We need a small electric RC helicopter with collective pitch, in the 250 class. It's for pilots who have outgrown their first fixed-pitch machine and want to loop, roll and fly inverted over a garden or in a sports hall. It sells as a kit through our dealers, about 2,000 a year. The dealers live off spares, so blades, landing gear and tail boom must all come off with hand tools.

Numbers: 330 g ready to fly, 4,250 rpm at the main rotor, 11.1 V, about 80 W on average and 0.08 h per pack, so just under five minutes. I want at least 10 degrees of blade pitch both ways, and enough strength and power for 3 g pull-outs. With the main blades off it has to fit a carton 530 mm long inside, whichever way the tail rotor stands.

It must take what customers can already buy. That means 205 mm blades with a 3 mm root and a 2 mm bolt, and 9 g servos with screws 27.5 mm apart. The motor is a 26 mm, 3,800 rpm/V outrunner with a 2.5 mm shaft and two M2.5 threads 19 mm apart, on an 18 A controller. The pack is an 850 mAh three-cell of 56 x 30 x 21 mm. Electronics may steady the tail, but the main rotor has to fly on a plain receiver, with nothing clever in between. If the radio drops out, the motor stops. Dealers should be able to sell the kit without electronics at about $300, which leaves us roughly $140 for parts and labour. How and where it's made is up to you.

## Design

**What 330 g at 4,250 rpm means**

Weight is 3.2 N, so a 3 g pull-out asks for 9.7 N of lift. The larger load is centrifugal. A 9 g blade with its mass centred 130 mm out pulls 0.009 × 445² × 0.13 = 232 N. Unloaded on a full pack, the motor could reach 3,800 × 12.6 / 8 = 5,985 rpm through an 8:1 gear, and the pull then rises to 460 N. The head is sized by these pulls and the drive by the pull-out.

**Steadying the rotor without electronics**

Fixed pitch cannot fly inverted. A bare two-blade collective head is too quick for this pilot without an electronic stabiliser, which the brief rules out. That leaves a flybar: a 1.5 mm spring-steel rod, 204 mm over its paddles, rocking on a seesaw 12.7 mm under the blades. Mixing levers on the seesaw add its motion to the swashplate's.

Ten degrees of pitch moves the 6.8 mm grip arm 1.2 mm. Through lever arms of 5.1 and 14 mm that is 3.2 mm at the swashplate. A 10 mm servo horn gives 7 mm at 45 degrees. Three servos at 120 degrees share the work.

A blade resists pitch with about 0.009 × 0.005² × 445² × sin 10° × cos 10° = 8 N·mm. For both blades that is about 1 N at the swashplate, against 45 N from three servos at stall (0.15 N·m each).

Each grip runs on two radial bearings and one thrust bearing, on a 2.5 mm spindle floating in rubber dampers. The M1.6 end screw carries 232 / 1.27 = 183 MPa, and 362 MPa at 5,985 rpm. Its strength class is still to be set, with room for preload and fatigue. The head sits on the 3.5 mm shaft with a slit foot. Its cross bolt has a plain shank, which sees 330 / 3.5 / 2.0 = 47 MPa in shear at peak torque.

**One motor for both rotors**

A tail motor would save the belt, but it reacts slowly and sits 299 mm behind the shaft. Ten grams there need about 43 g more at the battery's place to balance. One motor drives both rotors instead.

A 15-tooth pinion turns a 120-tooth gear of module 0.4, so the motor runs at 34,000 rpm. At the rotor it gives 0.21 N·m rated (93 W) and 0.33 N·m peak (147 W). The ideal power for 9.7 N of lift is 9.7^1.5 / √(2 × 1.2 × 0.166) = 48 W. Doubled for real blades, it is just over the rated power and well within the peak. At peak the gear tooth carries 0.33 / 0.024 = 14 N, which bends it with 14 / (3 × 0.4 × 0.45) = 26 MPa. Cold acetal yields at about 65 MPa, but its fatigue when warm is still to be worked out.

**Getting power down an 8 mm tube**

A shaft drive needs bevel gears at both ends. A toothed belt needs two equal pulleys and a quarter twist, and costs less. Its pulleys have 11 teeth. The belt's corners then lie 3.25 mm from the axis in a bore of 3.5 mm radius. Twelve teeth would leave 0.03 mm, and the belt would rub.

The boom rises 4 degrees, which lifts the tail shaft 16 mm and keeps the tail blade's tip 35 mm off the ground. The countershaft leans with it so that the belt runs in its pulley's plane, and the 28-tooth tail gear has tapered teeth to mesh at that angle. The tail turns at 18,200 rpm. Its disc clears the main blades by 299 − 230 − 54 = 15 mm.

**Holding the nose straight**

Peak rotor torque needs 0.33 / 0.299 = 1.1 N from the tail. The gyro steers a servo clamped just behind the frames, because its mass would count against balance at the far end. A wire pushrod runs back to a bellcrank and a sliding sleeve.

Two tail blades at 25 degrees resist with about 5 N at the slider. The servo gives 0.14 / 0.0045 × 9.4 / 12 = 24 N at stall. The slider is pushed 7.9 mm off its shaft on a sleeve 8.05 mm long, so it would lock at a friction of 8.05 / (2 × 7.9) = 0.51. Light oil keeps it far below that, at about 0.15.

**Plates, and the price**

Two upper side plates stand 12 mm apart and hold bearings, gears and servos. Two lower plates stand 27.6 mm apart on hexagon standoffs and carry battery tray, controller, receiver and landing gear. A moulded frame would need large tools for 2,000 sets a year, while flat plates only need routing.

Carbon plate is about six times as stiff as phenolic laminate, but the price aim decides for 1.2 mm laminate. Aluminium blocks between the plates carry the bearings. The motor mount slides 0.5 mm each way to set the mesh.

**How the families are made**

- Aluminium blocks, levers and tail plates are milled from 6061-T6 flat bar, so they are built up in flat steps with rounded inside corners. Head, grips and swashplate rings are turned first, then milled.
- Main, counter and tail shafts and the spindle are 42CrMo4.
- Main gear, tail gear and links are moulded in acetal, and the pinion is hobbed in brass. A link's eye has a 3.3 mm mouth and snaps over a 3.5 mm ball.
- One headed and thread-rolled ball serves 16 places.
- Main blades are glass-filled polypropylene moulded over a 1.5 mm steel wire in the nose, which moves their mass forward against flutter. An aluminium bush pressed into the root spreads the bolt's pull: on the bare 2 mm bolt, 460 N would load the plastic with 460 / (2 × 3) = 77 MPa, and on the bush's 3.9 mm it is 39 MPa.
- Struts are moulded nylon, skids bent tube, and the canopy moulded ABS.

Bearings, belt, brace rods, screws, servos, motor, controller, receiver and battery are bought.

**Leads**

The battery feeds the controller through a keyed XT30 pair, and the controller supplies 5 V to receiver, servos and gyro. Leads run along the frames, clear of the gears. The antenna lies in a sleeve tied to the left of the struts. The gyro hangs under its tray on foam tape.

**Order on the bench**

Servos and bearing blocks go on the upper plates first. The main gear slides in sideways and the shaft comes down through it. Countershaft, motor, lower plates and landing gear follow.

The boom goes in slack. The belt is drawn through, twisted and laid over both pulleys before the left tail plate closes. Drawing the boom back sets the tension. Swashplate, washout and head go on from above, then links, electrics, blades and canopy. Screws in metal take thread lock; those in plastics or against a servo's ABS case have a nylon patch.

**Check against the brief**

- 330 g: missed. The estimate is about 373 g, to be weighed; the excess is in the airframe. Canopy, plates and blocks weigh only about 60 g together, so the whole airframe must shed the 43 g and whatever freewheel and nose wire add; failing that, will the buyer accept more?
- 4,250 rpm on 11.1 V: the ratio gives 3,800 × 11.1 / 8 = 5,273 rpm unloaded. Speed under load isn't shown; it is to be worked out from the motor's resistance and tested.
- 80 W and 0.08 h: the pack holds 9.4 Wh and the flight uses 6.4 Wh. The draw is to be tested, since the extra mass raises it.
- 10 degrees each way: met, with 11 planned: ten take 3.2 mm of the horns' 7 mm. With full collective and full cyclic together, the flybar is free to only about 10 degrees before a link touches. How far it swings there is to be tested; if further, the transmitter must cut cyclic at full collective.
- 3 g: power is enough on paper, also at 373 g (11 N): 116 W and about 11 W for the tail, of 147 W; strength to be tested.
- 530 mm carton: met, 475 mm over nose and tail disc.
- Bought blades: met. Root and bolt fit, and the pads that fill the grip on both sides of the root are flat. With spigots they would need the 2 mm hole opened to 3.9 mm. They have no bush, though: a plastic root that is pulled like the kit's own bears 232 / (2 × 3) = 39 MPa at 4,250 rpm and 77 MPa at 5,985 rpm, so bought plastic blades are to be spin-tested too, and the throttle capped for any that fail.
- Servos, motor, controller and pack: met. Servo screws sit 27.5 mm apart and the motor's 19 mm, the pinion's bore is 2.5 mm, the tray suits 56 x 30 x 21 mm, and the controller is taped on.
- Plain receiver: met, with the swashplate mixed in the transmitter.
- Radio loss: controller and receiver stop the motor; to be tested.
- Hand tools: met. Blades take one bolt each and each strut two screws and a cable tie, but a new boom means taking the tail and every clamp off the old one.
- Price: not costed; quotes for 2,000 sets must show whether parts and labour keep to $140. Laminate plates, moulded links and gears, and the shared ball serve it.

Some weak spots stay open. Laminate frames flex more than carbon; if the gear mesh shifts at peak torque, the upper plates must be carbon. The tail slider wants oil every few flights. Dry, it could lock, so the manual calls for that oil and for a check before each flight that it slides freely. There is no freewheel, so a stopped motor drags the rotor. A one-way bearing must free it together with the tail, which then needs its own gear on the main shaft, at some weight. Room for both gears is still to be found, as motor mount and lower bearing block leave 7.5 mm of height. The servos can bind the links if the transmitter's limits are set wrong. The manual gives the limits, 11 degrees of collective and 12 of swashplate tilt, and has them tried at full stick with the motor unplugged. Blade flutter is estimated to start above 6,000 rpm and needs a spin test. A full pack nearly gets there, so the blade needs a heavier nose wire, sized by that test. The thin skin leaves no room for a thicker one, so it must be denser: tungsten adds 3.3 g a blade and 0.0033 × 627² × 0.139 = 180 N at 5,985 rpm, and the head must be checked at 640 N. So must the blade root, where the bush then loads the plastic with 640 / (3.9 × 3) = 55 MPa.

Not yet in the model below:
- holding up its release: nose wire, one-way bearing with the tail's own gear, strength class of the spindle's end screws, mass

design.py (build123d, millimetres) builds the pieces and their assembly, and ends with product, the parts list, where each made piece names the folder of its shop programs. Its other words: bodies: what moves as one, the first standing still; joins: how the copies of a body hold; joints: a tree, each at 0 in the pose drawn; loops: pins that close a linkage; couples: gears, screws, belts and cables; cables: drawn only; order: each copy with the way it comes from, and how far; show: about six seconds of the product at work; yearly: how many are made in a year; spec: the ratings, loads, sizes and flows of such a product; drives: what moves each axis; balances: it walks, flies, swims or balances. Part 1 of 4:

FILE: design.py
"""HK-a 250-size electric collective-pitch helicopter with a flybar head and a belt-driven tail."""

import functools
import math
from contextlib import contextmanager

from build123d import *

# The main shaft stands at x = y = 0; the nose is at -x and the left side at -y.

X, Y, Z = Vector(1, 0, 0), Vector(0, 1, 0), Vector(0, 0, 1)
BASE = (Align.CENTER, Align.CENTER, Align.MIN)

AZIMUTH, COLLECTIVE, TEETER = 8, 3, -6.5
TAIL_AZIMUTH, TAIL_PITCH = -2, 5

# Hardware
SCREW, SCREW_CLEAR, SCREW_CLOSE = 1.6, 1.8, 1.7
ROLLED_STUD, SERVO_STUD, CUT_STUD = (2, 0.5, 0.58), (3.5, 0.35, 0.685), (2.5, 0.9, 0.58)  # length, and length and radius of the neck
GUIDE_STUD, STANDOFF_STUD = (2.2, 0.9, 0.58), (4.2, 0.9, 0.58)
PITCHES = {1.5: 0.3, 1.6: 0.35, 2: 0.4, 2.5: 0.45}
PLAY, GRIP_FIT, BOND = 0.05, 0.03, 0.03  # in a bush that slides; on a seat that is pressed; for retaining compound round a bearing
SHIM, PIVOT_D, PIVOT_THREAD, PLASTIC_THREAD = 0.3, 2, 2, 3.2
LEVER_T, LEVER_BOSS_D, LEVER_BEARING_D, LEVER_BEARING_W = 2, 5.4, 4, 1.2
LEVER_LIP, LEVER_LIP_D = 0.3, 3.4  # the shoulder that a lever's bearings stop on
LEVER_BOSS = 2 * LEVER_BEARING_W + LEVER_LIP
LEVER_RELIEF, MIXER_RELIEF_X, WASHOUT_RELIEF_X = (6, 0.7), -8.5, 7.5  # length and depth of the relief in a lever's outer face, and its place from the pivot
BALL_D, BALL_NECK, BALL_STAND, BALL_CROWN, BALL_KEY, BALL_SOCKET = 3.5, 1.7, 2.4, 1.3, 1.3, 1.2
BALL_FOOT, LONG_BALL_STAND, GUIDE_PIN_D, GUIDE_PIN_LENGTH = 1.3, 4.6, 1.6, 9.5
EYE_D, EYE_T, EYE_SOCKET, EYE_MOUTH = 4.9, 1.6, BALL_D, 3.3  # an eye is snug on its ball
LINK_END_LENGTH, LINK_END_D, ROD_D, ROD_IN, ROD_THREAD = 7.5, 2.8, 1.4, 3.3, 4.5

# Rotor head, X along the blades and Y along the flybar
BLADE_Z, FLYBAR_Z, SWASH_Z = 148, 135.3, 111
SHAFT_D, SHAFT_Z = 3.5, (53.5, 131.7)
HEAD_HALF, HEAD_H, HEAD_NECK_D, HEAD_BODY_D, HEAD_FLAT = 7.7, 7, 6, 10.4, 2.8
HEAD_BODY_Z, HEAD_BOLT_Z, HEAD_SLOT = (126.4, 140.2), 129, (6.4, 7.2)
HEAD_SLIT = (0.5, 5.8)  # width and depth
BUTTON_D, BUTTON_H = 14, 3.3
SPINDLE_D, DAMPER_D, DAMPER_L = 2.5, 4.5, 2.5
GRIP_ROOT, GRIP_FORK, GRIP_SLOT, GRIP_END, BLADE_BOLT = 8.2, 14, 15.6, 29, 25
GRIP_H, GRIP_BEARING_D, GRIP_LUG, PITCH_ARM = 7.2, 6, (9.4, 11.9), 6.8
GRIP_SHOULDER, GRIP_BEARING, THRUST_W = (10, 10.8), 1.8, 3
SPINDLE_HALF = GRIP_SHOULDER[1] + GRIP_BEARING + SHIM + THRUST_W
BLADE_LENGTH, BLADE_ROOT_T, BLADE_ROOT_R, BLADE_NOSE, BLADE_TAIL = 205, 3, 6.6, 5.8, -14.2
WEIGHT_D, WEIGHT_X, WEIGHT_Y, WEIGHT_PINS, WEIGHT_PIN_D = 1.5, (32, 196), BLADE_NOSE - 2.2, 4, 1  # steel wire in the blade's nose
BLADE_PAD, BUSH_SEAT, BLADE_HOLE = (6, 4.4), 3.9, 2.05
FLYBAR_D, FLYBAR_HALF, PADDLE_ROOT, PADDLE_SPAN = 1.5, 76, 68, 34
FLYBAR_THREAD = 5  # it lies wholly inside the paddle
SEESAW_HALF, SEESAW_W, SEESAW_H, FLYBAR_BEARING_W = 7.3, 6, 5, 1.2
CAGE_HALF, CAGE_T, CAGE_Y = 12.5, 2.4, 12.8
MIXER_Y, MIXER_SHORT, MIXER_LONG = 4.7, 5.1, 14
LINK_X = GRIP_LUG[0] - LONG_BALL_STAND
MIXER_X = LINK_X + BALL_STAND
PITCH_BALL = Vector(LINK_X, PITCH_ARM * math.cos(math.radians(COLLECTIVE)), BLADE_Z - PITCH_ARM * math.sin(math.radians(COLLECTIVE)))
SHORT_LINK = (PITCH_BALL - Vector(LINK_X, MIXER_Y + MIXER_SHORT, FLYBAR_Z)).length
WASHOUT_Z = FLYBAR_Z - SHORT_LINK
WASHOUT_HALF, WASHOUT_H, WASHOUT_PIVOT, BUSH_D = 4.4, 3.6, 3, 4.5
WASHOUT_PINS, WASHOUT_PIN_LENGTH, WASHOUT_PIN_IN = (3.3, -25), 12, 3  # radius and angle, beside the slit of the head
WASHOUT_Y = WASHOUT_HALF + SHIM
CAGE_BALL_Y = WASHOUT_Y - BALL_STAND
INNER_R, OUTER_R = 10.1, 17.2  # ball circles of the swashplate
SWASH_BEARING, SWASH_BEARING_Z, SWASH_RACE, SWASH_LIP = (10, 15, 3), -5.5, (8, 3), 0.5
COLLAR_D, COLLAR_H, COLLAR_NECK, COLLAR_SCREW_Z, COLLAR_SCREW = 8, 3.2, (5.6, 4.2), 1.8, 2.5

# Drive
MODULE, MAIN_TEETH, PINION_TEETH, TAIL_TEETH, BACKLASH = 0.4, 120, 15, 28, 0.05
GEAR_Z, GEAR_W, GEAR_HUB_D, GEAR_HUB_Z, GEAR_BOLT_Z = 60, 3, 7, 54, 56.3
MOTOR_X = -MODULE * (MAIN_TEETH + PINION_TEETH) / 2
COUNTER_X = MODULE * (MAIN_TEETH + TAIL_TEETH) / 2
MOTOR_Z, MOTOR_D, MOTOR_L, MOTOR_SHAFT, MOTOR_HOLES = 52, 26, 23, 2.5, 19  # motor face: two M2.5 at 19
PINION_W, PINION_SKIRT, SHAFT_FLAT, GEAR_SEAT = 4.2, 2.8, 1.05, 3.5
BELT_PITCH, PULLEY_TEETH, BELT_W, BELT_T = 1.5, 11, 2.5, 0.6
BELT_CORD = 0.23  # the pitch line of a 1.5 GT belt lies so far outside the pulley's rim
PULLEY_R = round(BELT_PITCH * PULLEY_TEETH / math.tau - BELT_CORD, 2)
PULLEY_W, PULLEY_BORE, FLANGE_D, FLANGE_T = 3, 2.5, 7, 0.6
FLANGE_FLARE, FLANGE_HUB, TAIL_GEAR_TIP = (0.6, 0.15), (4, 1.6), 5.9

# Frames
PLATE = 1.2
UPPER_Y, LOWER_Y, FRAME_TOP, FRAME_FOOT = 6, 13.8, 95.5, 20.6
SPACER = LOWER_Y - UPPER_Y - PLATE
BLOCK_H, BLOCK_SCREWS, LOW_BLOCK_Z = 4, 5.2, 63.9
MAIN_BEARING = (SHAFT_D, 7, 2.5)
COUNTER_SCREWS = [(24.9, 66), (38.1, 66)]
COUNTER_TOP_Z, COUNTER_FOOT_Z, COUNTER_JOURNAL = (2.7, 6.2), (-7, -2.5), 3.2  # along the countershaft from the middle of its gear
STANDOFF_FLATS = 3.2
MOUNT_X, MOUNT_H, MESH_SLOT = (-44, -10.5), 4.4, 2.6
MOUNT_SCREWS, FOOT_SCREWS = [(-41.5, 54.2), (-13, 54.2)], [(25, 53.5), (37.8, 56.9)]
GUIDE_X, GUIDE_T, GUIDE_FOOT, GUIDE_TOP, GUIDE_SCREWS = 19.6, 2, 90, 124, (3.7, 91.6)
POST, BASE_SCREW, POST_LENGTH, POST_STUD, STUD_IN = (24.6, 93.7), (31, 92), 29.4, 8, 3.2
TRAY_Z, TRAY_TABS, TAB_W = 50, (17.2, 36.4), 4
FLOOR_SCREWS, BRACE_FOOT = [(-38, 22.8), (-6.4, 22.8)], (34.4, 22.8)
RIM_H, FLOOR_T = 4.4, 1.5
BATTERY, BATTERY_SLOPE, BATTERY_SEAT, BATTERY_SCREWS, TRAY_SCREW_DROP = (56, 30, 21), 40, (-63.5, 50.5), (-10, 20), 4
STRAP_W, STRAP_AT, BATTERY_LIP = 8, 5, (14, 5)
NOSE = Pos(BATTERY_SEAT[0], 0, BATTERY_SEAT[1]) * Rot(0, -BATTERY_SLOPE, 0)

# Servos: 9 g size, holes 27.5 apart; z = 0 is the underside of the lugs
SERVO_BAY = (23.2, 12.3)  # passes the case with its lead, and cases up to 23 x 12.2
SERVO, SERVO_MID, SERVO_HOLES, SERVO_LUG, SERVO_TOP, SERVO_TOWER = (22, 11.5, 21), 5.25, 27.5, 1.2, 5.2, 8.7
HORN_Z, HORN_T, HORN_R, TAIL_HORN_R = 10.8, 2, 10, 4.5
HORN_SET, CYCLIC_TRAVEL, TAIL_TRAVEL = 4, 45, (-26, 30)
FRONT_SERVO_X, REAR_SERVO_X = -OUTER_R / 2 - HORN_R, OUTER_R + HORN_R
LEFT_SERVO_Z, RIGHT_SERVO_Z, REAR_SERVO_Z = 87, 73, 80.5
TAIL_SERVO_X, TAIL_SERVO_DIP, TAIL_SERVO_DROP, TAIL_SERVO_BACK, CLAMP_W = 10.8, 20, 10, 11, 4

# Landing gear
STRUT_X, STRUT_W, STRUT_T, STRUT_FLAT, STRUT_RAKE, STRUT_SCREWS = (-36, 28), 7, 2.2, 13, 8.5, 8
SKID_D, SKID_Y, SKID_Z, SKID_END, SKID_STRAIGHT, SKID_TOE, SKID_BEND, SKID_BEND_R = 3, 41, 3.1, 38.5, 94, 12.5, 30, 12
SKID_WALL, STRUT_EYE, STOPPER = 0.5, (5.6, 7.6), (2 * SKID_Z, 7)
ARCH_TOP = FRAME_FOOT - STRUT_T / 2
ARCH_R = ((SKID_Y - STRUT_FLAT) ** 2 + (ARCH_TOP - SKID_Z) ** 2) / (2 * (ARCH_TOP - SKID_Z))
SLEEVE_D, SLEEVE_X, SLEEVE_ANGLE, SLEEVE_LAP = 4.2, (-53, 35), 30, (4.8, 1, 19)
SPLICE, SPLICE_AT = (1.9, 3.2, 34), (-27, -8, 13.6)  # sleeve over the splice in the gain lead

# Tail, along the boom from the rear edge of the frames
BOOM_ROOT, BOOM_RISE, BOOM_D, BOOM_WALL, BOOM_LENGTH, TAIL_AT = (64.6, 72.4), 4, 8, 0.5, 240, 235
BOOM = Pos(BOOM_ROOT[0], 0, BOOM_ROOT[1]) * Rot(0, -BOOM_RISE, 0)
TAIL = BOOM * Pos(TAIL_AT, 0, 0)
COUNTER = Pos(COUNTER_X, 0, GEAR_Z + GEAR_W / 2) * Rot(0, -BOOM_RISE, 0)  # square to the boom, so that the belt runs in its pulley's plane
PULLEY_Z = (COUNTER.inverse() * BOOM).position.Z
BOOM_BLOCK, BOOM_BLOCK_AT, BOOM_SCREWS, BOOM_GAP = (19, 16.6), -10, (13.8, 12), 0.15
BRACE_AT, BRACE_SEAT, BRACE_D, BRACE_EYE, BRACE_SOCKET = 146, (7.6, -4.1), 2, (4.4, 1.6), (4.3, 9.3)
CRADLE_Y, CAP_Y, CRADLE_W = (-6.3, 1.2), (1.4, 5.4), 5
FIN_SCREWS, ROD_GUIDES = 6, (134.5, 168)
CASE_X, CASE_Y, CASE_Z, CASE_SCREWS, CASE_PLATE, CASE_SPACER_X = (-22, -16), 5, 7.6, (-18.4, 5.8), 2, 5.6
TAIL_SHAFT_D, TAIL_BEARING, TAIL_BEARING_FLANGE = 2, (2, 6, 2.5), (7.2, 0.6)
TAIL_HUB_Y, TAIL_HUB_D, TAIL_HUB_HALF = 23.6, 5.4, 3.4
TAIL_FLAT, TAIL_THRUST = (0.7, 1.7), (2, 5, 2.5)  # the set screw's seat, from the axis and along it; thrust bearing
TAIL_THRUST_Z = TAIL_HUB_HALF + 2 * LEVER_BEARING_W + 0.1
TAIL_GRIP_D, TAIL_GRIP_NECK, TAIL_GRIP_Z, TAIL_BOLT, TAIL_ROOT_T, TAIL_BLADE = 6.3, 5.6, (3, 15.5), 13, 2, 41
TAIL_ARM, TAIL_BALL_Z, TAIL_ROOT_R = 5.6, 3, 3.2
SLIDER_Y, SLIDER_BEARING, YOKE_Y, YOKE = 11.5, (3, 6, 2.5), 16.3, (14.4, 3.5, 3)
SLIDER_STUD_GAP = 0.5  # from the tip of the ball's stud to the bearing
SLIDER_BALL = SLIDER_BEARING[1] / 2 + SLIDER_STUD_GAP + ROLLED_STUD[0] + BALL_STAND
SLIDER_HALF, SLIDER_LIP_D = 1.6, 5.2
CRANK_X, CRANK_IN, CRANK_Z = -12, 9.4, -5.8
TAIL_LINK = math.hypot(TAIL_HUB_Y - TAIL_ARM * math.sin(math.radians(TAIL_PITCH)) - YOKE_Y, TAIL_ARM * (1 - math.cos(math.radians(TAIL_PITCH))))

# Bearing seats; one journal of each shaft is tight in its bearing, and the other is a push fit
JOURNAL_FIT, MAIN_JOURNAL = 0.005, (FRAME_TOP - MAIN_BEARING[2], FRAME_TOP)
LEVER_BORE, GRIP_BORE, MAIN_BORE, TAIL_BORE, SLIDER_BORE, THRUST_BORE = (d + BOND for d in (LEVER_BEARING_D, GRIP_BEARING_D, MAIN_BEARING[1], TAIL_BEARING[1], SLIDER_BEARING[1], TAIL_THRUST[1]))

# Electrics
GYRO, GYRO_AT, GYRO_WALL, GYRO_SCREWS, GYRO_BOARD_Z = (23, 19, 20.8), 53.3, 1.1, (8.2, 6.2), 16
BOARD, BOARD_CORNER, PAD = (20, 16, 1), 1, (16, 16, 1)
RECEIVER, RECEIVER_AT, CONTROLLER, CONTROLLER_AT = (24, 18, 8.6), (-33, 33.8), (32, 18, 6), (-36, 33.8)
SERVO_PLUG, BATTERY_PLUG, PLUG_IN, PLUG_ROW = (2.54, 7.6, 12), (10, 5, 12), 5, -3.5  # three pins at 2.54; XT30
PLUG_NOSE, POWER_PLUG_AT = (8.8, 3.8), (-62, 19.5, 48)  # the pair hangs on its leads beside the battery

# Canopy rows: x, half width, bottom, top, height of the widest line, fullness above and below
CANOPY_WALL, GROMMET_HOLE, GROMMET_Y = 1, 5, 32.9
CANOPY = [
    (-121.6, 1.2, 44.6, 47.6, 46.1, 2, 2),
    (-120, 3.6, 42.2, 50.8, 46.1, 2, 2),
    (-116, 7.4, 38.4, 56.2, 46.1, 2, 2),
    (-108, 12.8, 33, 64.2, 46.2, 2.05, 2.1),
    (-97, 18.1, 27.4, 73, 46.4, 2.15, 2.2),
    (-84, 22.7, 21.8, 81.4, 46.6, 2.25, 2.3),
    (-70, 26.2, 17, 88.4, 46.8, 2.4, 2.4),
    (-56, 28.7, 14, 93.6, 47, 2.65, 2.5),
    (-41, 30.5, 12.8, 97.4, 47, 3, 2.6),
    (-25, 31.8, 12.2, 100.6, 47, 3.8, 2.6),
    (-8, 32.8, 11.6, 103.6, 47, 5.2, 2.6),
    (10, 33.6, 11, 106.2, 47, 6.8, 2.6),
    (28, 34.3, 10.4, 108.2, 47, 8, 2.6),
    (46, 35, 9.8, 109.8, 47, 8.6, 2.6),
]
CANOPY_EDGE = [(-44, 5), (-41.5, 19), (-34, 34), (-22.5, 47), (-8.5, 61), (4.2, 70.5), (22.6, 80.4), (38, 89.6)]
CANOPY_EAR, CANOPY_RIM, CANOPY_MOUTH = [(43, 93.6), (43, 97.6), (39, 100)], [(28, 101.2), (10, 101.4), (-4, 100.6)], (-21, 22)


# Holes, as a drill jig lists them; the pieces and their programs read the same lists


def plain(at, along, depth, d=SCREW_CLEAR):
    return {"at": tuple(at), "along": tuple(along), "d": d, "depth": depth}


def counterbore(at, along, depth, d):
    return {**plain(at, along, depth, d), "flat": True}


def reamed(at, along, depth, d):
    return {**plain(at, along, depth, round(20 * (d - 0.2)) / 20), "ream": d}


def tapped(at, along, length, d=SCREW, beyond=1.0):
    return {**plain(at, along, length + beyond, round(d - PITCHES[d], 2)), "tap": d, "tap_depth": length}


def bore(holes):
    """Takes the holes out of the piece that is being built; threads stay plain at their major diameter."""
    for hole in holes:
        mouth = Plane(Vector(hole["at"]) - Vector(hole["along"]) * 0.01, z_dir=hole["along"])
        add(Solid.make_cylinder(hole.get("ream", hole["d"]) / 2, hole["depth"] + 0.01, mouth), mode=Mode.SUBTRACT)
        if "tap" in hole:
            add(Solid.make_cylinder(hole["tap"] / 2, hole["tap_depth"] + 0.01, mouth), mode=Mode.SUBTRACT)


def side_holes(spots, half=UPPER_Y, length=3.4):
    """Tapped holes at (x, z) in both flanks of a block that stands between two frames."""
    return [tapped((x, side * half, z), -side * Y, length) for x, z in spots for side in (-1, 1)]


# Sketches


def half_section(points):
    """The (radius, z) outline of a turned shape."""
    with BuildSketch(Plane.XZ) as section:
        Polygon(*points, align=None)
    return section.sketch


def ring_section(bore_d, outer_d, z0, z1):
    return half_section([(bore_d / 2, z0), (outer_d / 2, z0), (outer_d / 2, z1), (bore_d / 2, z1)])


def rounded(points, radius, plane=Plane.XY):
    with BuildSketch(plane) as shape:
        Polygon(*points, align=None)
        fillet(shape.vertices(), radius)
    return shape.sketch


def web(a, ra, b, rb):
    """Two circles and the tangents between them."""
    a, b = Vector(a), Vector(b)
    along, lean = (b - a).normalized(), math.degrees(math.acos((ra - rb) / (b - a).length))
    left, right = along.rotate(Axis.Z, lean), along.rotate(Axis.Z, -lean)
    with BuildSketch() as shape:
        with BuildLine():
            Line(a + right * ra, b + right * rb)
            ThreePointArc(b + right * rb, b + along * rb, b + left * rb)
            Line(b + left * rb, a + left * ra)
            ThreePointArc(a + left * ra, a - along * ra, a + right * ra)
        make_face()
    return shape.sketch


def blend(sketch, radius=1.6):
    """Rounds the inside corners of the sketch that is being drawn, as a cutter leaves them."""
    face = sketch.sketch_local.face()
    fillet([v for v in face.vertices() if sum(face.is_inside(Vector(v) + polar(0.02, a)) for a in range(5, 360, 10)) > 18], radius)


def stud(length, neck, neck_r):
    """(radius, z) of an M1.6 stud that hangs under z = 0."""
    r = SCREW / 2
    return [(0, -length), (r - 0.2, -length), (r, 0.2 - length), (r, -neck), (neck_r, -neck), (neck_r, 0)]


def polar(radius, degrees):
    return Vector(radius, 0, 0).rotate(Axis.Z, degrees)


def tip_radius(teeth):
    return MODULE * (teeth / 2 + 1) - 0.02


def gear_outline(teeth, shift=0.0, tip_r=None):
    """Involute teeth of 20 degrees, the first one on +x; shift is the profile shift in mm."""
    pitch_r, angle = MODULE * teeth / 2, math.radians(20)
    base_r, tip_r, root_r = pitch_r * math.cos(angle), tip_r or tip_radius(teeth), pitch_r - 1.25 * MODULE + shift
    start_r = max(base_r, root_r)

    def half_tooth(r):
        pressure = math.acos(min(base_r / r, 1))
        return math.degrees((math.pi * MODULE / 2 - BACKLASH + 2 * shift * math.tan(angle)) / (2 * pitch_r) + math.tan(angle) - angle - math.tan(pressure) + pressure)

    edges = []
    for k in range(teeth):
        mid = 360 * k / teeth
        up, down = ([polar(r, mid + side * half_tooth(r)) for r in (root_r, start_r, pitch_r, tip_r)] for side in (-1, 1))
        edges += [Edge.make_three_point_arc(*up[1:]), Edge.make_line(up[3], down[3]), Edge.make_three_point_arc(*down[:0:-1])]
        edges.append(Edge.make_line(down[0], polar(root_r, mid + 360 / teeth - half_tooth(root_r))))
        if start_r > root_r:
            edges += [Edge.make_line(up[0], up[1]), Edge.make_line(down[1], down[0])]
    return Face(Wire(edges))


# Thickness along the chord, as shares of both: NACA four-digit, and a section that carries its mass in the nose
STATIONS = [0, 0.02, 0.08, 0.2, 0.35, 0.55, 0.8, 1]
NACA, FULL_NOSE = [0, 0.39, 0.72, 0.96, 0.99, 0.82, 0.43, 0], [0, 0.45, 0.8, 1, 0.87, 0.5, 0.17, 0]


def aerofoil(x, leading, trailing, thickness, edge=0.5, fullness=NACA):
    """A symmetric section across x, from its leading edge on +y to a blunt trailing edge."""
    rise = [(full * (thickness - 0.3 * edge) + s * edge) / 2 for s, full in zip(STATIONS, fullness)]
    skins = [[Vector(x, leading + (trailing - leading) * s, side * h) for s, h in zip(STATIONS, rise)] for side in (1, -1)]
    return Wire([*(Edge.make_spline(skin, parameters=[s**0.5 for s in STATIONS]) for skin in skins), Edge.make_line(skins[0][-1], skins[1][-1])])


def ball_section(stand, foot=CUT_STUD, pin=0.0):
    """A link ball on its stud; z = 0 is the face that it seats on."""
    r, neck = BALL_D / 2, BALL_NECK / 2
    under = stand - math.sqrt(r * r - neck * neck)
    crown_r = GUIDE_PIN_D / 2 if pin else math.sqrt(r * r - BALL_CROWN**2)
    crown = stand + math.sqrt(r * r - crown_r**2)
    top = [(crown_r, stand + pin - 0.2), (crown_r - 0.2, stand + pin), (0, stand + pin)] if pin else [(0, crown)]
    with BuildSketch(Plane.XZ) as section:
        with BuildLine():
            Polyline((crown_r, crown), *top, *stud(*foot), (BALL_FOOT, 0), (BALL_FOOT, under - 0.62), (neck, under - 0.12), (neck, under))
            ThreePointArc((neck, under), (r, stand), (crown_r, crown))
        make_face()
    return section.sketch


def placed(origin, z_dir=Z, x_dir=None):
    return Location(Plane(origin, x_dir=x_dir, z_dir=z_dir))


def point(place, *xyz):
    return (place * Pos(*xyz)).position


def way(place, direction=Z):
    return point(place, *direction) - place.position


def on_side(place, x, z):
    """Where a point of a tilted frame falls on a side plate."""
    spot = point(place, x, 0, z)
    return (spot.X, spot.Z)


# ---------------------------------------------------------------- Link balls, links and rods


def link_ball(stand, foot, holes):
    with BuildPart() as ball:
        revolve(ball_section(stand, foot), Axis.Z)
        with BuildSketch(Plane.XY.offset(stand + BALL_CROWN)):
            RegularPolygon(BALL_KEY / 2, 6, major_radius=False)
        extrude(amount=-BALL_SOCKET, mode=Mode.SUBTRACT)
        bore(holes)
    return ball.part


def make_link_ball():
    """Its stud is relieved under the foot, so that the foot seats on the face of a tapped hole"""
    return link_ball(BALL_STAND, ROLLED_STUD, [])


def make_servo_ball():
    """Its stud passes through the horn and takes a nut."""
    return link_ball(BALL_STAND, SERVO_STUD, [])


PITCH_BALL_HOLES = [plain((0, 0, LONG_BALL_STAND + BALL_CROWN), -Z, BALL_SOCKET + 0.3, BALL_KEY)]


def make_pitch_ball():
    return link_ball(LONG_BALL_STAND, CUT_STUD, PITCH_BALL_HOLES)


def make_guide_ball():
    """The rear ball of the swashplate, with the pin that runs in the guide."""
    with BuildPart() as ball:
        revolve(ball_section(BALL_STAND, GUIDE_STUD, GUIDE_PIN_LENGTH), Axis.Z)
    return ball.part


LINK_END_HOLES = [tapped((LINK_END_LENGTH, 0, 0), -X, ROD_IN + 0.6, beyond=0.7)]


def make_link_end(holes=LINK_END_HOLES):
    with BuildPart() as end:
        Cylinder(EYE_D / 2, EYE_T)
        with BuildSketch():
            Polygon((1.9, 0), (1.9, EYE_T / 2 - 0.1), (3.2, LINK_END_D / 2), (LINK_END_LENGTH, LINK_END_D / 2), (LINK_END_LENGTH, 0), align=None)
        revolve(axis=Axis.X)
        Sphere(EYE_SOCKET / 2, mode=Mode.SUBTRACT)
        Hole(EYE_MOUTH / 2)
        bore(holes)
    return end.part


def make_short_link():
    """From mixing lever to grip, and from washout arm to flybar cage."""
    with BuildPart() as link:
        with BuildSketch() as outline:
            with Locations((0, 0), (SHORT_LINK, 0)):
                Circle(EYE_D / 2)
            with Locations((SHORT_LINK / 2, 0)):
                Rectangle(SHORT_LINK, 1.8)
            fillet([v for v in outline.vertices() if abs(abs(v.Y) - 0.9) < 0.01], 1.5)
        extrude(amount=EYE_T / 2, both=True)
        with Locations((0, 0, 0), (SHORT_LINK, 0, 0)):
            Sphere(EYE_SOCKET / 2, mode=Mode.SUBTRACT)
            Hole(EYE_MOUTH / 2)
    return link.part


WASHOUT_LINK, WASHOUT_HUB = WASHOUT_Z - SWASH_Z, (-1, WASHOUT_Y - 0.1)
WASHOUT_LINK_HOLES = [tapped((WASHOUT_LINK, WASHOUT_HUB[1], 0), -Y, PLASTIC_THREAD + 0.6)]


def make_washout_link(holes=WASHOUT_LINK_HOLES):
    with BuildPart() as link:
        with BuildSketch():
            Circle(EYE_D / 2)
            Polygon((1.5, -1), (WASHOUT_LINK, -0.8), (WASHOUT_LINK, 4), (6, 1.2), (1.5, 1), align=None)
        extrude(amount=EYE_T / 2, both=True)
        with Locations(placed((WASHOUT_LINK, WASHOUT_HUB[0], 0), Y)):
            Cylinder(1.7, WASHOUT_HUB[1] - WASHOUT_HUB[0], align=BASE)
        Sphere(EYE_SOCKET / 2, mode=Mode.SUBTRACT)
        Hole(EYE_MOUTH / 2)
        bore(holes)
    return link.part


TAIL_LINK_BOSS = (1.85, 2.4)


def make_tail_link():
    with BuildPart() as link:
        with BuildSketch():
            Circle(EYE_D / 2)
            with Locations((TAIL_LINK / 2, 0)):
                Rectangle(TAIL_LINK, 2)
        extrude(amount=EYE_T / 2, both=True)
        with Locations((TAIL_LINK, 0, 0)):
            Cylinder(*TAIL_LINK_BOSS)
            Hole(PIVOT_D / 2 + 0.04)
        Sphere(EYE_SOCKET / 2, mode=Mode.SUBTRACT)
        Hole(EYE_MOUTH / 2)
    return link.part


def rod_length(centres):
    return round(centres - 2 * (LINK_END_LENGTH - ROD_IN), 1)


def link_rod(length):
    """Wire with an M1.6 thread rolled on each end."""
    r, major = ROD_D / 2, SCREW / 2
    with BuildPart() as rod:
        revolve(half_section([(0, 0), (major, 0), (major, ROD_THREAD), (r, ROD_THREAD), (r, length - ROD_THREAD), (major, length - ROD_THREAD), (major, length), (0, length)]), Axis.Z)
    return rod.part


def make_short_rod():
    return link_rod(RODS["Short rod"])


def make_elevator_rod():
    return link_rod(RODS["Elevator rod"])


def make_long_rod():
    return link_rod(RODS["Long rod"])


def make_mixer_rod():
    return link_rod(RODS["Mixer rod"])


def make_tail_pushrod():
    return link_rod(RODS["Tail pushrod"])


# ---------------------------------------------------------------- Rotor head

SHAFT_HOLES = [plain((0, -SHAFT_D / 2, z), Y, SHAFT_D + 0.5, 1.65) for z in (GEAR_BOLT_Z, HEAD_BOLT_Z)]


def shaft_blank():
    r, (low, high) = SHAFT_D / 2, SHAFT_Z
    return half_section([(0, low), (r - 0.3, low), (r, low + 0.3), (r, high - 0.3), (r - 0.3, high), (0, high)])


def make_main_shaft():
    with BuildPart() as shaft:
        revolve(shaft_blank(), Axis.Z)
        revolve(ring_section(0, SHAFT_D + JOURNAL_FIT, *MAIN_JOURNAL), Axis.Z)
        bore(SHAFT_HOLES)
    return shaft.part


COLLAR_HOLES = [tapped((COLLAR_D / 2, 0, COLLAR_SCREW_Z), -X, 3.1, beyond=0.6)]


def collar_blank():
    r, rim, (neck_d, top) = SHAFT_D / 2, COLLAR_D / 2, COLLAR_NECK
    return half_section([(r, 0), (2.3, 0), (2.3, 0.4), (rim, 0.4), (rim, COLLAR_H - 0.2), (rim - 0.2, COLLAR_H), (neck_d / 2, COLLAR_H), (neck_d / 2, top), (r, top)])


def make_shaft_collar():
    with BuildPart() as collar:
        revolve(collar_blank(), Axis.Z)
        bore(COLLAR_HOLES)
    return collar.part


HEAD_TOP = BLADE_Z + HEAD_H / 2
HEAD_HOLES = [
    plain((-HEAD_HALF, 0, BLADE_Z), X, 2 * HEAD_HALF + 1, 3.2),
    *(counterbore((side * HEAD_HALF, 0, BLADE_Z), -side * X, DAMPER_L, DAMPER_D) for side in (-1, 1)),
    reamed((-HEAD_BODY_D / 2, 0, FLYBAR_Z), X, HEAD_BODY_D + 2, LEVER_BORE),
    plain((0, -HEAD_FLAT, HEAD_BOLT_Z), Y, 2 * HEAD_FLAT + 0.6, 1.65),
    *(plain(side * polar(*WASHOUT_PINS) + Z * HEAD_BODY_Z[0], Z, WASHOUT_PIN_IN, 1.05) for side in (-1, 1)),
    tapped((0, 0, HEAD_TOP), -Z, 2.8, beyond=0.6),
]


def head_blank():
    foot, shoulder, under, rim = *HEAD_BODY_Z, BLADE_Z - HEAD_H / 2, HEAD_HALF + 0.7
    body, neck = HEAD_BODY_D / 2, HEAD_NECK_D / 2
    return half_section([(SHAFT_D / 2, foot), (body - 0.4, foot), (body, foot + 0.4), (body, shoulder - 0.8), (body - 0.8, shoulder), (neck, shoulder), (neck, under), (rim - 2, under),
                         (rim, under + 0.8), (rim, HEAD_TOP - 0.8), (rim - 2, HEAD_TOP), (0, HEAD_TOP), (0, FLYBAR_Z), (SHAFT_D / 2, FLYBAR_Z)])


def head_window():
    with BuildSketch(Plane.XZ) as window:
        with Locations((0, FLYBAR_Z)):
            RectangleRounded(*HEAD_SLOT, 0.8)
    return window.sketch


def make_head_housing():
    """The foot is slit, so that the cross bolt clamps it on the shaft."""
    with BuildPart() as housing:
        revolve(head_blank(), Axis.Z)
        with BuildSketch(Plane.XY.offset(HEAD_BODY_Z[0])):
            Rectangle(2 * HEAD_HALF, HEAD_H)
        extrude(amount=30, mode=Mode.INTERSECT)
        with Locations(*[(0, side * (HEAD_FLAT + 1), HEAD_BODY_Z[0]) for side in (-1, 1)]):
            Box(12, 2, BLADE_Z - HEAD_H / 2 - HEAD_BODY_Z[0], align=BASE, mode=Mode.SUBTRACT)
        extrude(head_window(), amount=HEAD_H, both=True, mode=Mode.SUBTRACT)
        with Locations((0, 0, HEAD_BODY_Z[0])):
            Box(HEAD_BODY_D + 1, *HEAD_SLIT, align=BASE, mode=Mode.SUBTRACT)
        bore(HEAD_HOLES)
    return housing.part


BUTTON_SEAT, BUTTON_STEM = 1.3, 2.1


def make_head_button():
    r, hole = BUTTON_D / 2, SCREW_CLEAR / 2
    with BuildPart() as button:
        revolve(half_section([(hole, 0), (2.25, 0), (2.25, BUTTON_STEM), (r, BUTTON_STEM), (r, 2.6), (3, BUTTON_H), (1.6, BUTTON_H), (1.6, BUTTON_SEAT), (hole, BUTTON_SEAT)]), Axis.Z)
    return button.part


SPINDLE_HOLES = [tapped((0, 0, side * SPINDLE_HALF), -side * Z, 4.4) for side in (-1, 1)]


def make_spindle():
    with BuildPart() as spindle:
        Cylinder(SPINDLE_D / 2 - 0.01, 2 * SPINDLE_HALF)
        bore(SPINDLE_HOLES)
    return spindle.part


def make_damper():
    with BuildPart() as damper:
        revolve(ring_section(SPINDLE_D - 0.1, DAMPER_D + 0.1, 0, DAMPER_L), Axis.Z)
    return damper.part


def make_damper_washer():
    """Stepped, so that it bears on the damper and on the inner ring only."""
    r, length = SPINDLE_D / 2, GRIP_ROOT - HEAD_HALF
    with BuildPart() as washer:
        revolve(half_section([(r, 0), (2.1, 0), (2.1, 0.3), (1.8, 0.3), (1.8, length), (r, length)]), Axis.Z)
    return washer.part


GRIP_FORK_SLOT, GRIP_ARM, GRIP_R = (BLADE_ROOT_T, GRIP_SLOT, 1.1), (3.9, (PITCH_ARM, 0), 1.8), 4.3
GRIP_HOLES = [tapped((PITCH_ARM, 0, GRIP_LUG[0]), Z, 3.3), plain((0, GRIP_H / 2, BLADE_BOLT), -Y, GRIP_H + 0.8, BLADE_HOLE)]


def grip_blank():
    r, lug = GRIP_BORE / 2, PITCH_ARM + 2.2
    return half_section([(r, GRIP_ROOT), (3.6, GRIP_ROOT), (3.6, GRIP_LUG[0]), (lug, GRIP_LUG[0]), (lug, GRIP_LUG[1]), (3.6, GRIP_LUG[1]), (3.6, GRIP_FORK - 0.7), (GRIP_R, GRIP_FORK), (GRIP_R, GRIP_END - 1.5),
                         (3.7, GRIP_END), (r, GRIP_END), (r, GRIP_SHOULDER[1]), (2.5, GRIP_SHOULDER[1]), (2.5, GRIP_SHOULDER[0]), (r, GRIP_SHOULDER[0])])


def fork(width, root, radius):
    """The slot for a blade, open toward +z."""
    with BuildSketch(Plane.YZ) as slot:
        with Locations((0, root + 8)):
            RectangleRounded(width, 16, radius)
    return slot.sketch


def grip_tip():
    """What is cut away to round the fork's tip."""
    r = GRIP_R + 0.05
    with BuildSketch(Plane.XZ) as tip:
        with Locations((0, GRIP_END - 1)):
            Rectangle(2 * GRIP_R + 8, 12)
        add(web((0, GRIP_FORK), r, (0, GRIP_END - r - 0.05), r), mode=Mode.SUBTRACT)
    return tip.sketch


def make_main_grip():
    """Along z from the main shaft; the pitch arm points to +x, the trailing side."""
    with BuildPart() as grip:
        revolve(grip_blank(), Axis.Z)
        with BuildSketch(Plane.XY.offset(GRIP_LUG[0])):
            Circle(PITCH_ARM + 3)
            add(web((0, 0), *GRIP_ARM), mode=Mode.SUBTRACT)
        extrude(amount=GRIP_LUG[1] - GRIP_LUG[0], mode=Mode.SUBTRACT)
        with Locations(*[(0, side * (GRIP_H / 2 + 1), GRIP_LUG[1] + 1) for side in (-1, 1)]):
            Box(10, 2, GRIP_END, align=BASE, mode=Mode.SUBTRACT)
        extrude(fork(*GRIP_FORK_SLOT), amount=5, both=True, mode=Mode.SUBTRACT)
        extrude(grip_tip(), amount=GRIP_R, both=True, mode=Mode.SUBTRACT)
        bore(GRIP_HOLES)
    return grip.part


def make_blade_weight():
    """Lies as it does in the blade, whose centre of mass it brings forward to a third of the chord, against flutter"""
    with BuildPart() as weight:
        with BuildSketch(Plane.YZ.offset(WEIGHT_X[0])):
            with Locations((WEIGHT_Y, 0)):
                Circle(WEIGHT_D / 2)
        extrude(amount=WEIGHT_X[1] - WEIGHT_X[0])
    return weight.part


def make_main_blade(weighted=True):
    """Along x from its bolt, the leading edge on +y."""
    rows = [(1, 5, -5.5, 2.6), (8, 5.3, -7.5, 2.6), (26, BLADE_NOSE, BLADE_TAIL, 2.4), (BLADE_LENGTH - 6, BLADE_NOSE, BLADE_TAIL, 2.4), (BLADE_LENGTH - 2, 4.6, BLADE_TAIL, 2), (BLADE_LENGTH, 2, BLADE_TAIL, 1.5)]
    with BuildPart() as blade:
        add(Solid.make_loft([aerofoil(*row, 0.7, FULL_NOSE) for row in rows], ruled=True))  # a trailing edge that the melt fills
        Cylinder(BLADE_ROOT_R, BLADE_ROOT_T)
        Hole(BUSH_SEAT / 2)
        if weighted:
            add(make_blade_weight(), mode=Mode.SUBTRACT)
        with Locations((sum(WEIGHT_X) / 2, WEIGHT_Y, 0)):
            with GridLocations((WEIGHT_X[1] - WEIGHT_X[0]) / WEIGHT_PINS, 0, WEIGHT_PINS, 1):
                Hole(WEIGHT_PIN_D / 2)  # left by the pins that hold the wire in the mould
    return blade.part


def make_blade_bush():
    """Spreads the bolt's pull over the plastic of the blade's root"""
    with BuildPart() as bush:
        revolve(ring_section(BLADE_HOLE, BUSH_SEAT + GRIP_FIT, -BLADE_ROOT_T / 2, BLADE_ROOT_T / 2), Axis.Z)
    return bush.part


def make_blade_pad():
    """Fills the grip's bore between blade and cheek, so that the bolt clamps on solid; flat, to suit bought blades too; lies as it does on the blade"""
    face = BLADE_ROOT_T / 2
    with BuildPart() as pad:
        with BuildSketch(Plane.YZ):
            Circle(GRIP_BORE / 2)
            with Locations((0, face)):
                Rectangle(BLADE_PAD[1], GRIP_BORE, align=(Align.CENTER, Align.MIN), mode=Mode.INTERSECT)
        extrude(amount=BLADE_PAD[0] / 2, both=True)
        Hole(BLADE_HOLE / 2)
    return pad.part


SEESAW_HOLES = [
    *(plain((0, side * SEESAW_HALF, 0), -side * Y, SEESAW_HALF + 0.2, 1.8) for side in (-1, 1)),
    *(counterbore((0, side * SEESAW_HALF, 0), -side * Y, FLYBAR_BEARING_W + 0.3, 3) for side in (-1, 1)),  # clears the inner ring
    *(counterbore((0, side * SEESAW_HALF, 0), -side * Y, FLYBAR_BEARING_W, LEVER_BORE) for side in (-1, 1)),
    tapped((SEESAW_W / 2, 0, 0), -X, SEESAW_W + 0.8),
    *(tapped((side * SEESAW_W / 2, side * MIXER_Y, 0), -side * X, 2.8, beyond=0.6) for side in (-1, 1)),
]


def make_seesaw():
    """It ends short of the long links, which pass the slim spacers."""
    with BuildPart() as seesaw:
        with BuildSketch():
            RectangleRounded(SEESAW_W, 2 * SEESAW_HALF, 0.8)
        extrude(amount=SEESAW_H / 2, both=True)
        bore(SEESAW_HOLES)
    return seesaw.part


def make_flybar_spacer():
    """From the inner ring to the cage arm"""
    with BuildPart() as spacer:
        revolve(ring_section(FLYBAR_D + PLAY, 2.4, 0, CAGE_Y - SEESAW_HALF), Axis.Z)
    return spacer.part


def make_flybar():
    with BuildPart() as flybar:
        Cylinder(FLYBAR_D / 2, 2 * FLYBAR_HALF)
    return flybar.part


CAGE_HUB_D, CAGE_HUB_H = 5.5, 3.2
CAGE_ARM_HOLES = [plain((0, 0, CAGE_HUB_H), -Z, CAGE_HUB_H + 0.6, 1.55), *(plain((side * CAGE_HALF, 0, CAGE_T), -Z, CAGE_T + 0.6) for side in (-1, 1))]
CAGE_ARM_SET = [tapped((0, CAGE_HUB_D / 2, CAGE_HUB_H / 2), -Y, 2.9, beyond=0.55)]


def make_cage_arm():
    with BuildPart() as arm:
        with BuildSketch() as outline:
            for side in (-1, 1):
                add(web((0, 0), 2.3, (side * CAGE_HALF, 0), 1.8))
            Circle(CAGE_HUB_D / 2)
            blend(outline)
        extrude(amount=CAGE_T)
        Cylinder(CAGE_HUB_D / 2, CAGE_HUB_H, align=BASE)
        bore([*CAGE_ARM_HOLES, *CAGE_ARM_SET])
    return arm.part


CAGE_BAR_HOLES = [tapped((0, 0, side * CAGE_Y), -side * Z, 3.1, beyond=0.7) for side in (-1, 1)]


def cage_bar_section():
    r, waist, end = BALL_D / 2, 0.9, 1.4
    reach = math.sqrt(r * r - waist * waist)
    with BuildSketch(Plane.XZ) as section:
        with BuildLine():
            Polyline((waist, CAGE_BALL_Y + reach), (waist, CAGE_Y - 5.3), (end, CAGE_Y - 4.5), (end, CAGE_Y), (0, CAGE_Y), (0, -CAGE_Y), (end, -CAGE_Y), (end, 4.5 - CAGE_Y), (waist, 5.3 - CAGE_Y), (waist, CAGE_BALL_Y - reach))
            ThreePointArc((waist, CAGE_BALL_Y - reach), (r, CAGE_BALL_Y), (waist, CAGE_BALL_Y + reach))
        make_face()
    return section.sketch


def make_cage_bar():
    with BuildPart() as bar:
        revolve(cage_bar_section(), Axis.Z)
        bore(CAGE_BAR_HOLES)
    return bar.part


PADDLE_SOCKET = FLYBAR_HALF - PADDLE_ROOT - FLYBAR_THREAD
PADDLE_HOLES = [tapped((0, 0, 0), X, PADDLE_SOCKET + FLYBAR_THREAD + 0.6, FLYBAR_D), counterbore((0, 0, 0), X, PADDLE_SOCKET, FLYBAR_D + PLAY)]


def make_paddle(holes=PADDLE_HOLES):
    """Screwed on, set level with the cage and bonded; the plain rod in its socket takes the bending."""
    rows = [(0.5, 3.4, -13.5, 2), (9, 6, -13.5, 2.4), (PADDLE_SPAN - 2, 6, -13.5, 2.4), (PADDLE_SPAN, 5, -13.5, 1.8)]
    with BuildPart() as paddle:
        add(Solid.make_loft([aerofoil(*row, 0.4, FULL_NOSE) for row in rows], ruled=True))
        with BuildSketch():
            Polygon((0, 0), (0, 1.7), (11, 1.7), (15, 0.6), (15, 0), align=None)
        revolve(axis=Axis.X)
        bore(holes)
    return paddle.part


def lever_holes(*balls):
    return [plain((0, 0, LEVER_BOSS), -Z, LEVER_BOSS + 0.6, LEVER_LIP_D), *(tapped((*spot, LEVER_T), -Z, LEVER_T + 0.8) for spot in balls)]


LEVER_SEAT, CRANK_SEAT = (counterbore((0, 0, z), along, 2 * LEVER_BEARING_W, LEVER_BORE) for z, along in ((LEVER_BOSS, -Z), (0, Z)))
MIXER_HOLES = lever_holes((MIXER_SHORT, 0), (-MIXER_LONG, 0))


def make_mixing_lever():
    """The long arm is relieved where the cage link's eye swings past."""
    with BuildPart() as lever:
        with BuildSketch() as outline:
            for x in (MIXER_SHORT, -MIXER_LONG):
                add(web((0, 0), 2, (x, 0), 1.65))
            Circle(LEVER_BOSS_D / 2)
            blend(outline)
        extrude(amount=LEVER_T)
        Cylinder(LEVER_BOSS_D / 2, LEVER_BOSS, align=BASE)
        with Locations((MIXER_RELIEF_X, 0, LEVER_T - LEVER_RELIEF[1])):
            Box(LEVER_RELIEF[0], LEVER_BOSS_D, LEVER_T, align=BASE, mode=Mode.SUBTRACT)
        bore([*MIXER_HOLES, LEVER_SEAT])
    return lever.part


def make_lever_spacer():
    r, length = PIVOT_D / 2 + PLAY, MIXER_X - SEESAW_W / 2 + LEVER_LIP
    with BuildPart() as spacer:
        revolve(half_section([(r, 0), (1.6, 0), (1.6, length - 0.7), (1.45, length - 0.55), (1.45, length), (r, length)]), Axis.Z)
    return spacer.part


WASHOUT_SHORT, WASHOUT_LONG = INNER_R - WASHOUT_PIVOT, CAGE_HALF + WASHOUT_PIVOT
WASHOUT_ARM_HOLES = [*lever_holes((WASHOUT_LONG, 0)), reamed((-WASHOUT_SHORT, 0, LEVER_BOSS), -Z, LEVER_BOSS + 2, PIVOT_D + 0.02)]


def make_washout_arm():
    """The long arm is relieved where the long link swings past."""
    with BuildPart() as arm:
        with BuildSketch() as outline:
            add(web((0, 0), 2.3, (WASHOUT_LONG, 0), 1.7))
            add(web((0, 0), 2.3, (-WASHOUT_SHORT, 0), 2))
            Circle(LEVER_BOSS_D / 2)
            blend(outline)
        extrude(amount=LEVER_T)
        Cylinder(LEVER_BOSS_D / 2, LEVER_BOSS, align=BASE)
        with Locations((-WASHOUT_SHORT, 0, 0)):
            Cylinder(1.6, LEVER_BOSS, align=BASE)
        with Locations((WASHOUT_RELIEF_X, 0, LEVER_T - LEVER_RELIEF[1])):
            Box(LEVER_RELIEF[0], LEVER_BOSS_D, LEVER_T, align=BASE, mode=Mode.SUBTRACT)
        bore([*WASHOUT_ARM_HOLES, LEVER_SEAT])
    return arm.part


WASHOUT_BASE_HOLES = [
    reamed((0, 0, WASHOUT_H / 2), -Z, WASHOUT_H + 2, BUSH_D),
    *(plain(side * polar(*WASHOUT_PINS) + Z * WASHOUT_H / 2, -Z, WASHOUT_H + 0.5, 1.1) for side in (-1, 1)),
    *(tapped((side * WASHOUT_PIVOT, side * WASHOUT_HALF, 0), -side * Y, 2.5, beyond=0.6) for side in (-1, 1)),
]


def make_washout_base():
    h = WASHOUT_HALF
    with BuildPart() as base:
        extrude(rounded([(0.4, h), (h + 0.3, h), (h + 0.3, -2.3), (-0.4, -h), (-h - 0.3, -h), (-h - 0.3, 2.3)], 1), amount=WASHOUT_H / 2, both=True)
        bore(WASHOUT_BASE_HOLES)
    return base.part


def make_washout_bush():
    with BuildPart() as bush:
        revolve(ring_section(SHAFT_D + PLAY, BUSH_D - BOND, -WASHOUT_H / 2 - 1.4, WASHOUT_H / 2), Axis.Z)
        chamfer(bush.edges().filter_by(GeomType.CIRCLE).group_by(SortBy.RADIUS)[-1], 0.2)
    return bush.part


INNER_SEAT = INNER_R - BALL_STAND
INNER_HOLES = [tapped(polar(INNER_SEAT, a), polar(-1, a), 2.55, beyond=0.55) for a in (0, 90, 180, 270)]

def inner_ring_blank():
    race, spigot, top = (SWASH_RACE[0] + BOND) / 2, (SWASH_BEARING[0] - BOND) / 2, SWASH_BEARING_Z + SWASH_BEARING[2]
    return half_section([(3.8, SWASH_BEARING_Z), (spigot - 0.2, SWASH_BEARING_Z), (spigot, SWASH_BEARING_Z + 0.2), (spigot, top), (5.7, top), (5.7, -1.9), (INNER_SEAT + 0.6, -1.9), (INNER_SEAT + 0.6, 1.9),
                         (race, 1.9), (race, -SWASH_RACE[1] / 2), (3.8, -SWASH_RACE[1] / 2)])


def make_swash_inner_ring():
    with BuildPart() as ring:
        revolve(inner_ring_blank(), Axis.Z)
        with BuildSketch() as outline:
            Circle(6.6)
            with PolarLocations(0, 2, angular_range=180):
                RectangleRounded(2 * INNER_SEAT, 3.8, 0.5)
            blend(outline, 1.1)
        extrude(amount=8, both=True, mode=Mode.INTERSECT)
        bore(INNER_HOLES)
    return ring.part


OUTER_SEAT = OUTER_R - BALL_STAND
OUTER_HOLES = [tapped(polar(OUTER_SEAT, a), polar(-1, a), 3, beyond=0.6) for a in (0, 120, 240)]


def outer_ring_blank():
    """The ears stand clear of the turning links' eyes, however these swivel."""
    seat, lip = (SWASH_BEARING[1] + BOND) / 2, SWASH_BEARING[1] / 2 - 0.5
    foot, top, ear = SWASH_BEARING_Z - SWASH_LIP, SWASH_BEARING_Z + SWASH_BEARING[2] - 0.3, OUTER_SEAT - GUIDE_STUD[0]
    return half_section([(lip, foot), (9.6, foot), (OUTER_SEAT - 1, -4.2), (OUTER_SEAT, -2.8), (OUTER_SEAT, 1.9), (ear, 1.9), (ear, top), (seat, top), (seat, SWASH_BEARING_Z), (lip, SWASH_BEARING_Z)])


def outer_ring_outline():
    with BuildSketch() as outline:
        Circle(9.2)
        with PolarLocations(10, 3):
            Rectangle(10, 3.8)
        blend(outline, 3.5)
    return outline.sketch


def make_swash_outer_ring():
    with BuildPart() as ring:
        revolve(outer_ring_blank(), Axis.Z)
        extrude(outer_ring_outline(), amount=8, both=True, mode=Mode.INTERSECT)
        bore(OUTER_HOLES)
    return ring.part


# ---------------------------------------------------------------- Drive

GEAR_HOLES = [plain((0, -GEAR_HUB_D / 2, GEAR_BOLT_Z - GEAR_Z), Y, GEAR_HUB_D + 0.8, 1.65)]


def make_main_gear(holes=GEAR_HOLES):
    web_z, hub_r, foot = (0.8, GEAR_W - 0.8), GEAR_HUB_D / 2, GEAR_HUB_Z - GEAR_Z
    with BuildPart() as gear:
        extrude(gear_outline(MAIN_TEETH), amount=GEAR_W, dir=Z)
        revolve(half_section([(hub_r + 0.1, web_z[1]), (21.6, web_z[1]), (21.8, GEAR_W), (hub_r, GEAR_W)]), Axis.Z, mode=Mode.SUBTRACT)
        revolve(half_section([(hub_r + 0.1, web_z[0]), (21.6, web_z[0]), (21.8, 0), (hub_r, 0)]), Axis.Z, mode=Mode.SUBTRACT)
        revolve(half_section([(0, foot), (hub_r - 0.1, foot), (hub_r, 0), (hub_r, GEAR_W), (2.3, GEAR_W), (2.3, LOW_BLOCK_Z - GEAR_Z), (0, LOW_BLOCK_Z - GEAR_Z)]), Axis.Z)
        with PolarLocations(15, 6):
            Hole(4.5)
        Hole(SHAFT_D / 2)
        bore(holes)
    return gear.part


PINION_HOLES = [tapped((tip_radius(PINION_TEETH), 0, -PINION_SKIRT / 2), -X, 3, beyond=0.6)]


def make_pinion():
    """The teeth run on under the mesh, where the set screw sits."""
    with BuildPart() as pinion:
        extrude(Pos(0, 0, -PINION_SKIRT) * gear_outline(PINION_TEETH), amount=PINION_SKIRT + PINION_W, dir=Z)
        Hole(MOTOR_SHAFT / 2)
        bore(PINION_HOLES)
    return pinion.part


def make_tail_drive_gear():
    """Conical involute: the profile shift changes along the teeth by the countershaft's lean"""
    half, lean = GEAR_W / 2, math.tan(math.radians(BOOM_RISE))
    with BuildPart() as gear:
        add(Solid.make_loft([Pos(0, 0, z) * gear_outline(TAIL_TEETH, -z * lean, TAIL_GEAR_TIP).outer_wire() for z in (-half, half)], ruled=True))
        Hole(GEAR_SEAT / 2)
    return gear.part


COUNTER_SHOULDER, PULLEY_SEAT_Z = COUNTER_FOOT_Z[1] + TAIL_BEARING_FLANGE[1], (PULLEY_Z - PULLEY_W / 2 - FLANGE_T, PULLEY_Z + PULLEY_W / 2 + FLANGE_HUB[1] + 0.3)


def make_countershaft():
    """Lower journal, knurled gear seat, upper journal and knurled pulley seat"""
    low, seat, high, top = (TAIL_SHAFT_D + JOURNAL_FIT) / 2, GEAR_SEAT / 2 + 0.04, SLIDER_BEARING[0] / 2, (PULLEY_BORE + GRIP_FIT) / 2
    z0, z1, z2, z3, z4 = COUNTER_FOOT_Z[1] - 2, COUNTER_SHOULDER, COUNTER_JOURNAL, *PULLEY_SEAT_Z
    with BuildPart() as shaft:
        revolve(half_section([(0, z0), (low - 0.2, z0), (low, z0 + 0.2), (low, z1), (seat - 0.3, z1), (seat, z1 + 0.3), (seat, z2), (high, z2), (high, z3), (top, z3), (top, z4 - 0.2), (top - 0.2, z4), (0, z4)]), Axis.Z)
    return shaft.part


GROOVE_W, GROOVE_DEPTH = 1, 0.6


def pulley_blank():
    r, rim, face = PULLEY_BORE / 2, FLANGE_D / 2, -PULLEY_W / 2
    return half_section([(r, face - FLANGE_T), (rim, face - FLANGE_T), (rim, face - FLANGE_FLARE[1]), (rim - FLANGE_FLARE[0], face), (PULLEY_R, face), (PULLEY_R, -face), (r, -face)])


def make_pulley():
    with BuildPart() as pulley:
        revolve(pulley_blank(), Axis.Z)
        with BuildSketch(Plane.XY.offset(-PULLEY_W / 2)):
            with PolarLocations(PULLEY_R - GROOVE_DEPTH + 1, PULLEY_TEETH):
                SlotOverall(2, GROOVE_W)
        extrude(amount=PULLEY_W, mode=Mode.SUBTRACT)
    return pulley.part


def make_pulley_flange():
    r, rim, (hub_d, length) = PULLEY_BORE / 2, FLANGE_D / 2, FLANGE_HUB
    with BuildPart() as flange:
        revolve(half_section([(r, 0), (rim - FLANGE_FLARE[0], 0), (rim, FLANGE_FLARE[1]), (rim, FLANGE_T), (hub_d / 2, FLANGE_T), (hub_d / 2, length), (r, length)]), Axis.Z)
    return flange.part


def make_tail_belt():
    """From the middle of the front pulley, with its quarter twist; drawn without teeth"""
    r, rear = PULLEY_R + BELT_T / 2, Pos(0, 0, -PULLEY_Z) * COUNTER.inverse() * TAIL
    band = Rectangle(BELT_T, BELT_W)
    pieces = [Solid.revolve(Plane((0, r, 0), x_dir=Y, z_dir=X) * band.face(), 180, Axis.Z)]
    pieces.append(Solid.revolve(rear * (Plane((0, 0, r), x_dir=Z, z_dir=X) * band.face()), 180, Axis(rear.position, Y)))
    for side in (-1, 1):
        start, end = Vector(0, side * r, 0), point(rear, 0, 0, -side * r)
        stations = [Pos(start + (end - start) * (k / 6)) * Rot(-15 * k, 0, 0) for k in range(7)]
        pieces.append(Solid.make_loft([station * (Plane.YZ * band.wire()) for station in stations], ruled=True))
    with BuildPart() as belt:
        add(pieces)
    return belt.part


# ---------------------------------------------------------------- Frames, blocks and trays

HIGH_BLOCK_Z = FRAME_TOP - BLOCK_H
BLOCK_SPOTS = [(side * BLOCK_SCREWS, z + BLOCK_H / 2) for z in (LOW_BLOCK_Z, HIGH_BLOCK_Z) for side in (-1, 1)]
BOOM_SPOTS = [on_side(BOOM, BOOM_BLOCK_AT + i * BOOM_SCREWS[0] / 2, k * BOOM_SCREWS[1] / 2) for i in (-1, 1) for k in (-1, 1)]
SERVO_BAYS = [(FRONT_SERVO_X - SERVO_MID, LEFT_SERVO_Z), (FRONT_SERVO_X - SERVO_MID, RIGHT_SERVO_Z), (REAR_SERVO_X - SERVO_MID, REAR_SERVO_Z)]
BATTERY_SPOTS = [on_side(NOSE, u, -TRAY_SCREW_DROP) for u in BATTERY_SCREWS]
CLOSE_SPOTS = [*BLOCK_SPOTS, *COUNTER_SCREWS]  # their screws set the centre distance of the gears
UPPER_SPOTS = [*FOOT_SCREWS, *BOOM_SPOTS, POST, BASE_SCREW, *((x + side * SERVO_HOLES / 2, z) for x, z in SERVO_BAYS for side in (-1, 1))]
LOWER_SPOTS = [*FOOT_SCREWS, *FLOOR_SCREWS, BRACE_FOOT, *BATTERY_SPOTS, (10.5, 23.3)]


def make_upper_frame():
    """Flat in x and y, which are the helicopter's x and z."""
    slot = (GEAR_Z - 1.2, LOW_BLOCK_Z + 0.1)
    outline = [(-45, 52.1), (-10, 52.1), (-10, slot[0]), (-32, slot[0]), (-32, slot[1]), (25.2, slot[1]), (25.2, slot[0]), (21.5, 56.5), (21.5, 51.4), (42, 51.4), (42, 60), (45, 62.4), (62.6, 63.4), (64.6, 65.6),
               (64.6, 78.6), (62.5, 81), (39.5, 90), (34, FRAME_TOP), (-37, FRAME_TOP), (-41, 91), (-41, 68), (-45, 62)]
    with BuildPart() as frame:
        with BuildSketch():
            add(rounded(outline, 1))
            with Locations(*SERVO_BAYS):
                RectangleRounded(*SERVO_BAY, 0.8, mode=Mode.SUBTRACT)
            with Locations((55, 71.7)):
                RectangleRounded(10.6, 5, 1.8, mode=Mode.SUBTRACT)
            with Locations(on_side(COUNTER, 0, 0)):  # clears the tail drive gear
                SlotOverall(6.6, 3.6, rotation=90, mode=Mode.SUBTRACT)
            with Locations((-1, 78)):
                RectangleRounded(9, 16, 3, mode=Mode.SUBTRACT)  # way for the servo leads
            with Locations(*MOUNT_SCREWS):  # the motor mount slides, to set the mesh
                SlotOverall(MESH_SLOT, SCREW_CLEAR, mode=Mode.SUBTRACT)
            with Locations(*UPPER_SPOTS):
                Circle(SCREW_CLEAR / 2, mode=Mode.SUBTRACT)
            with Locations(*CLOSE_SPOTS):
                Circle(SCREW_CLOSE / 2, mode=Mode.SUBTRACT)
        extrude(amount=PLATE)
    return frame.part
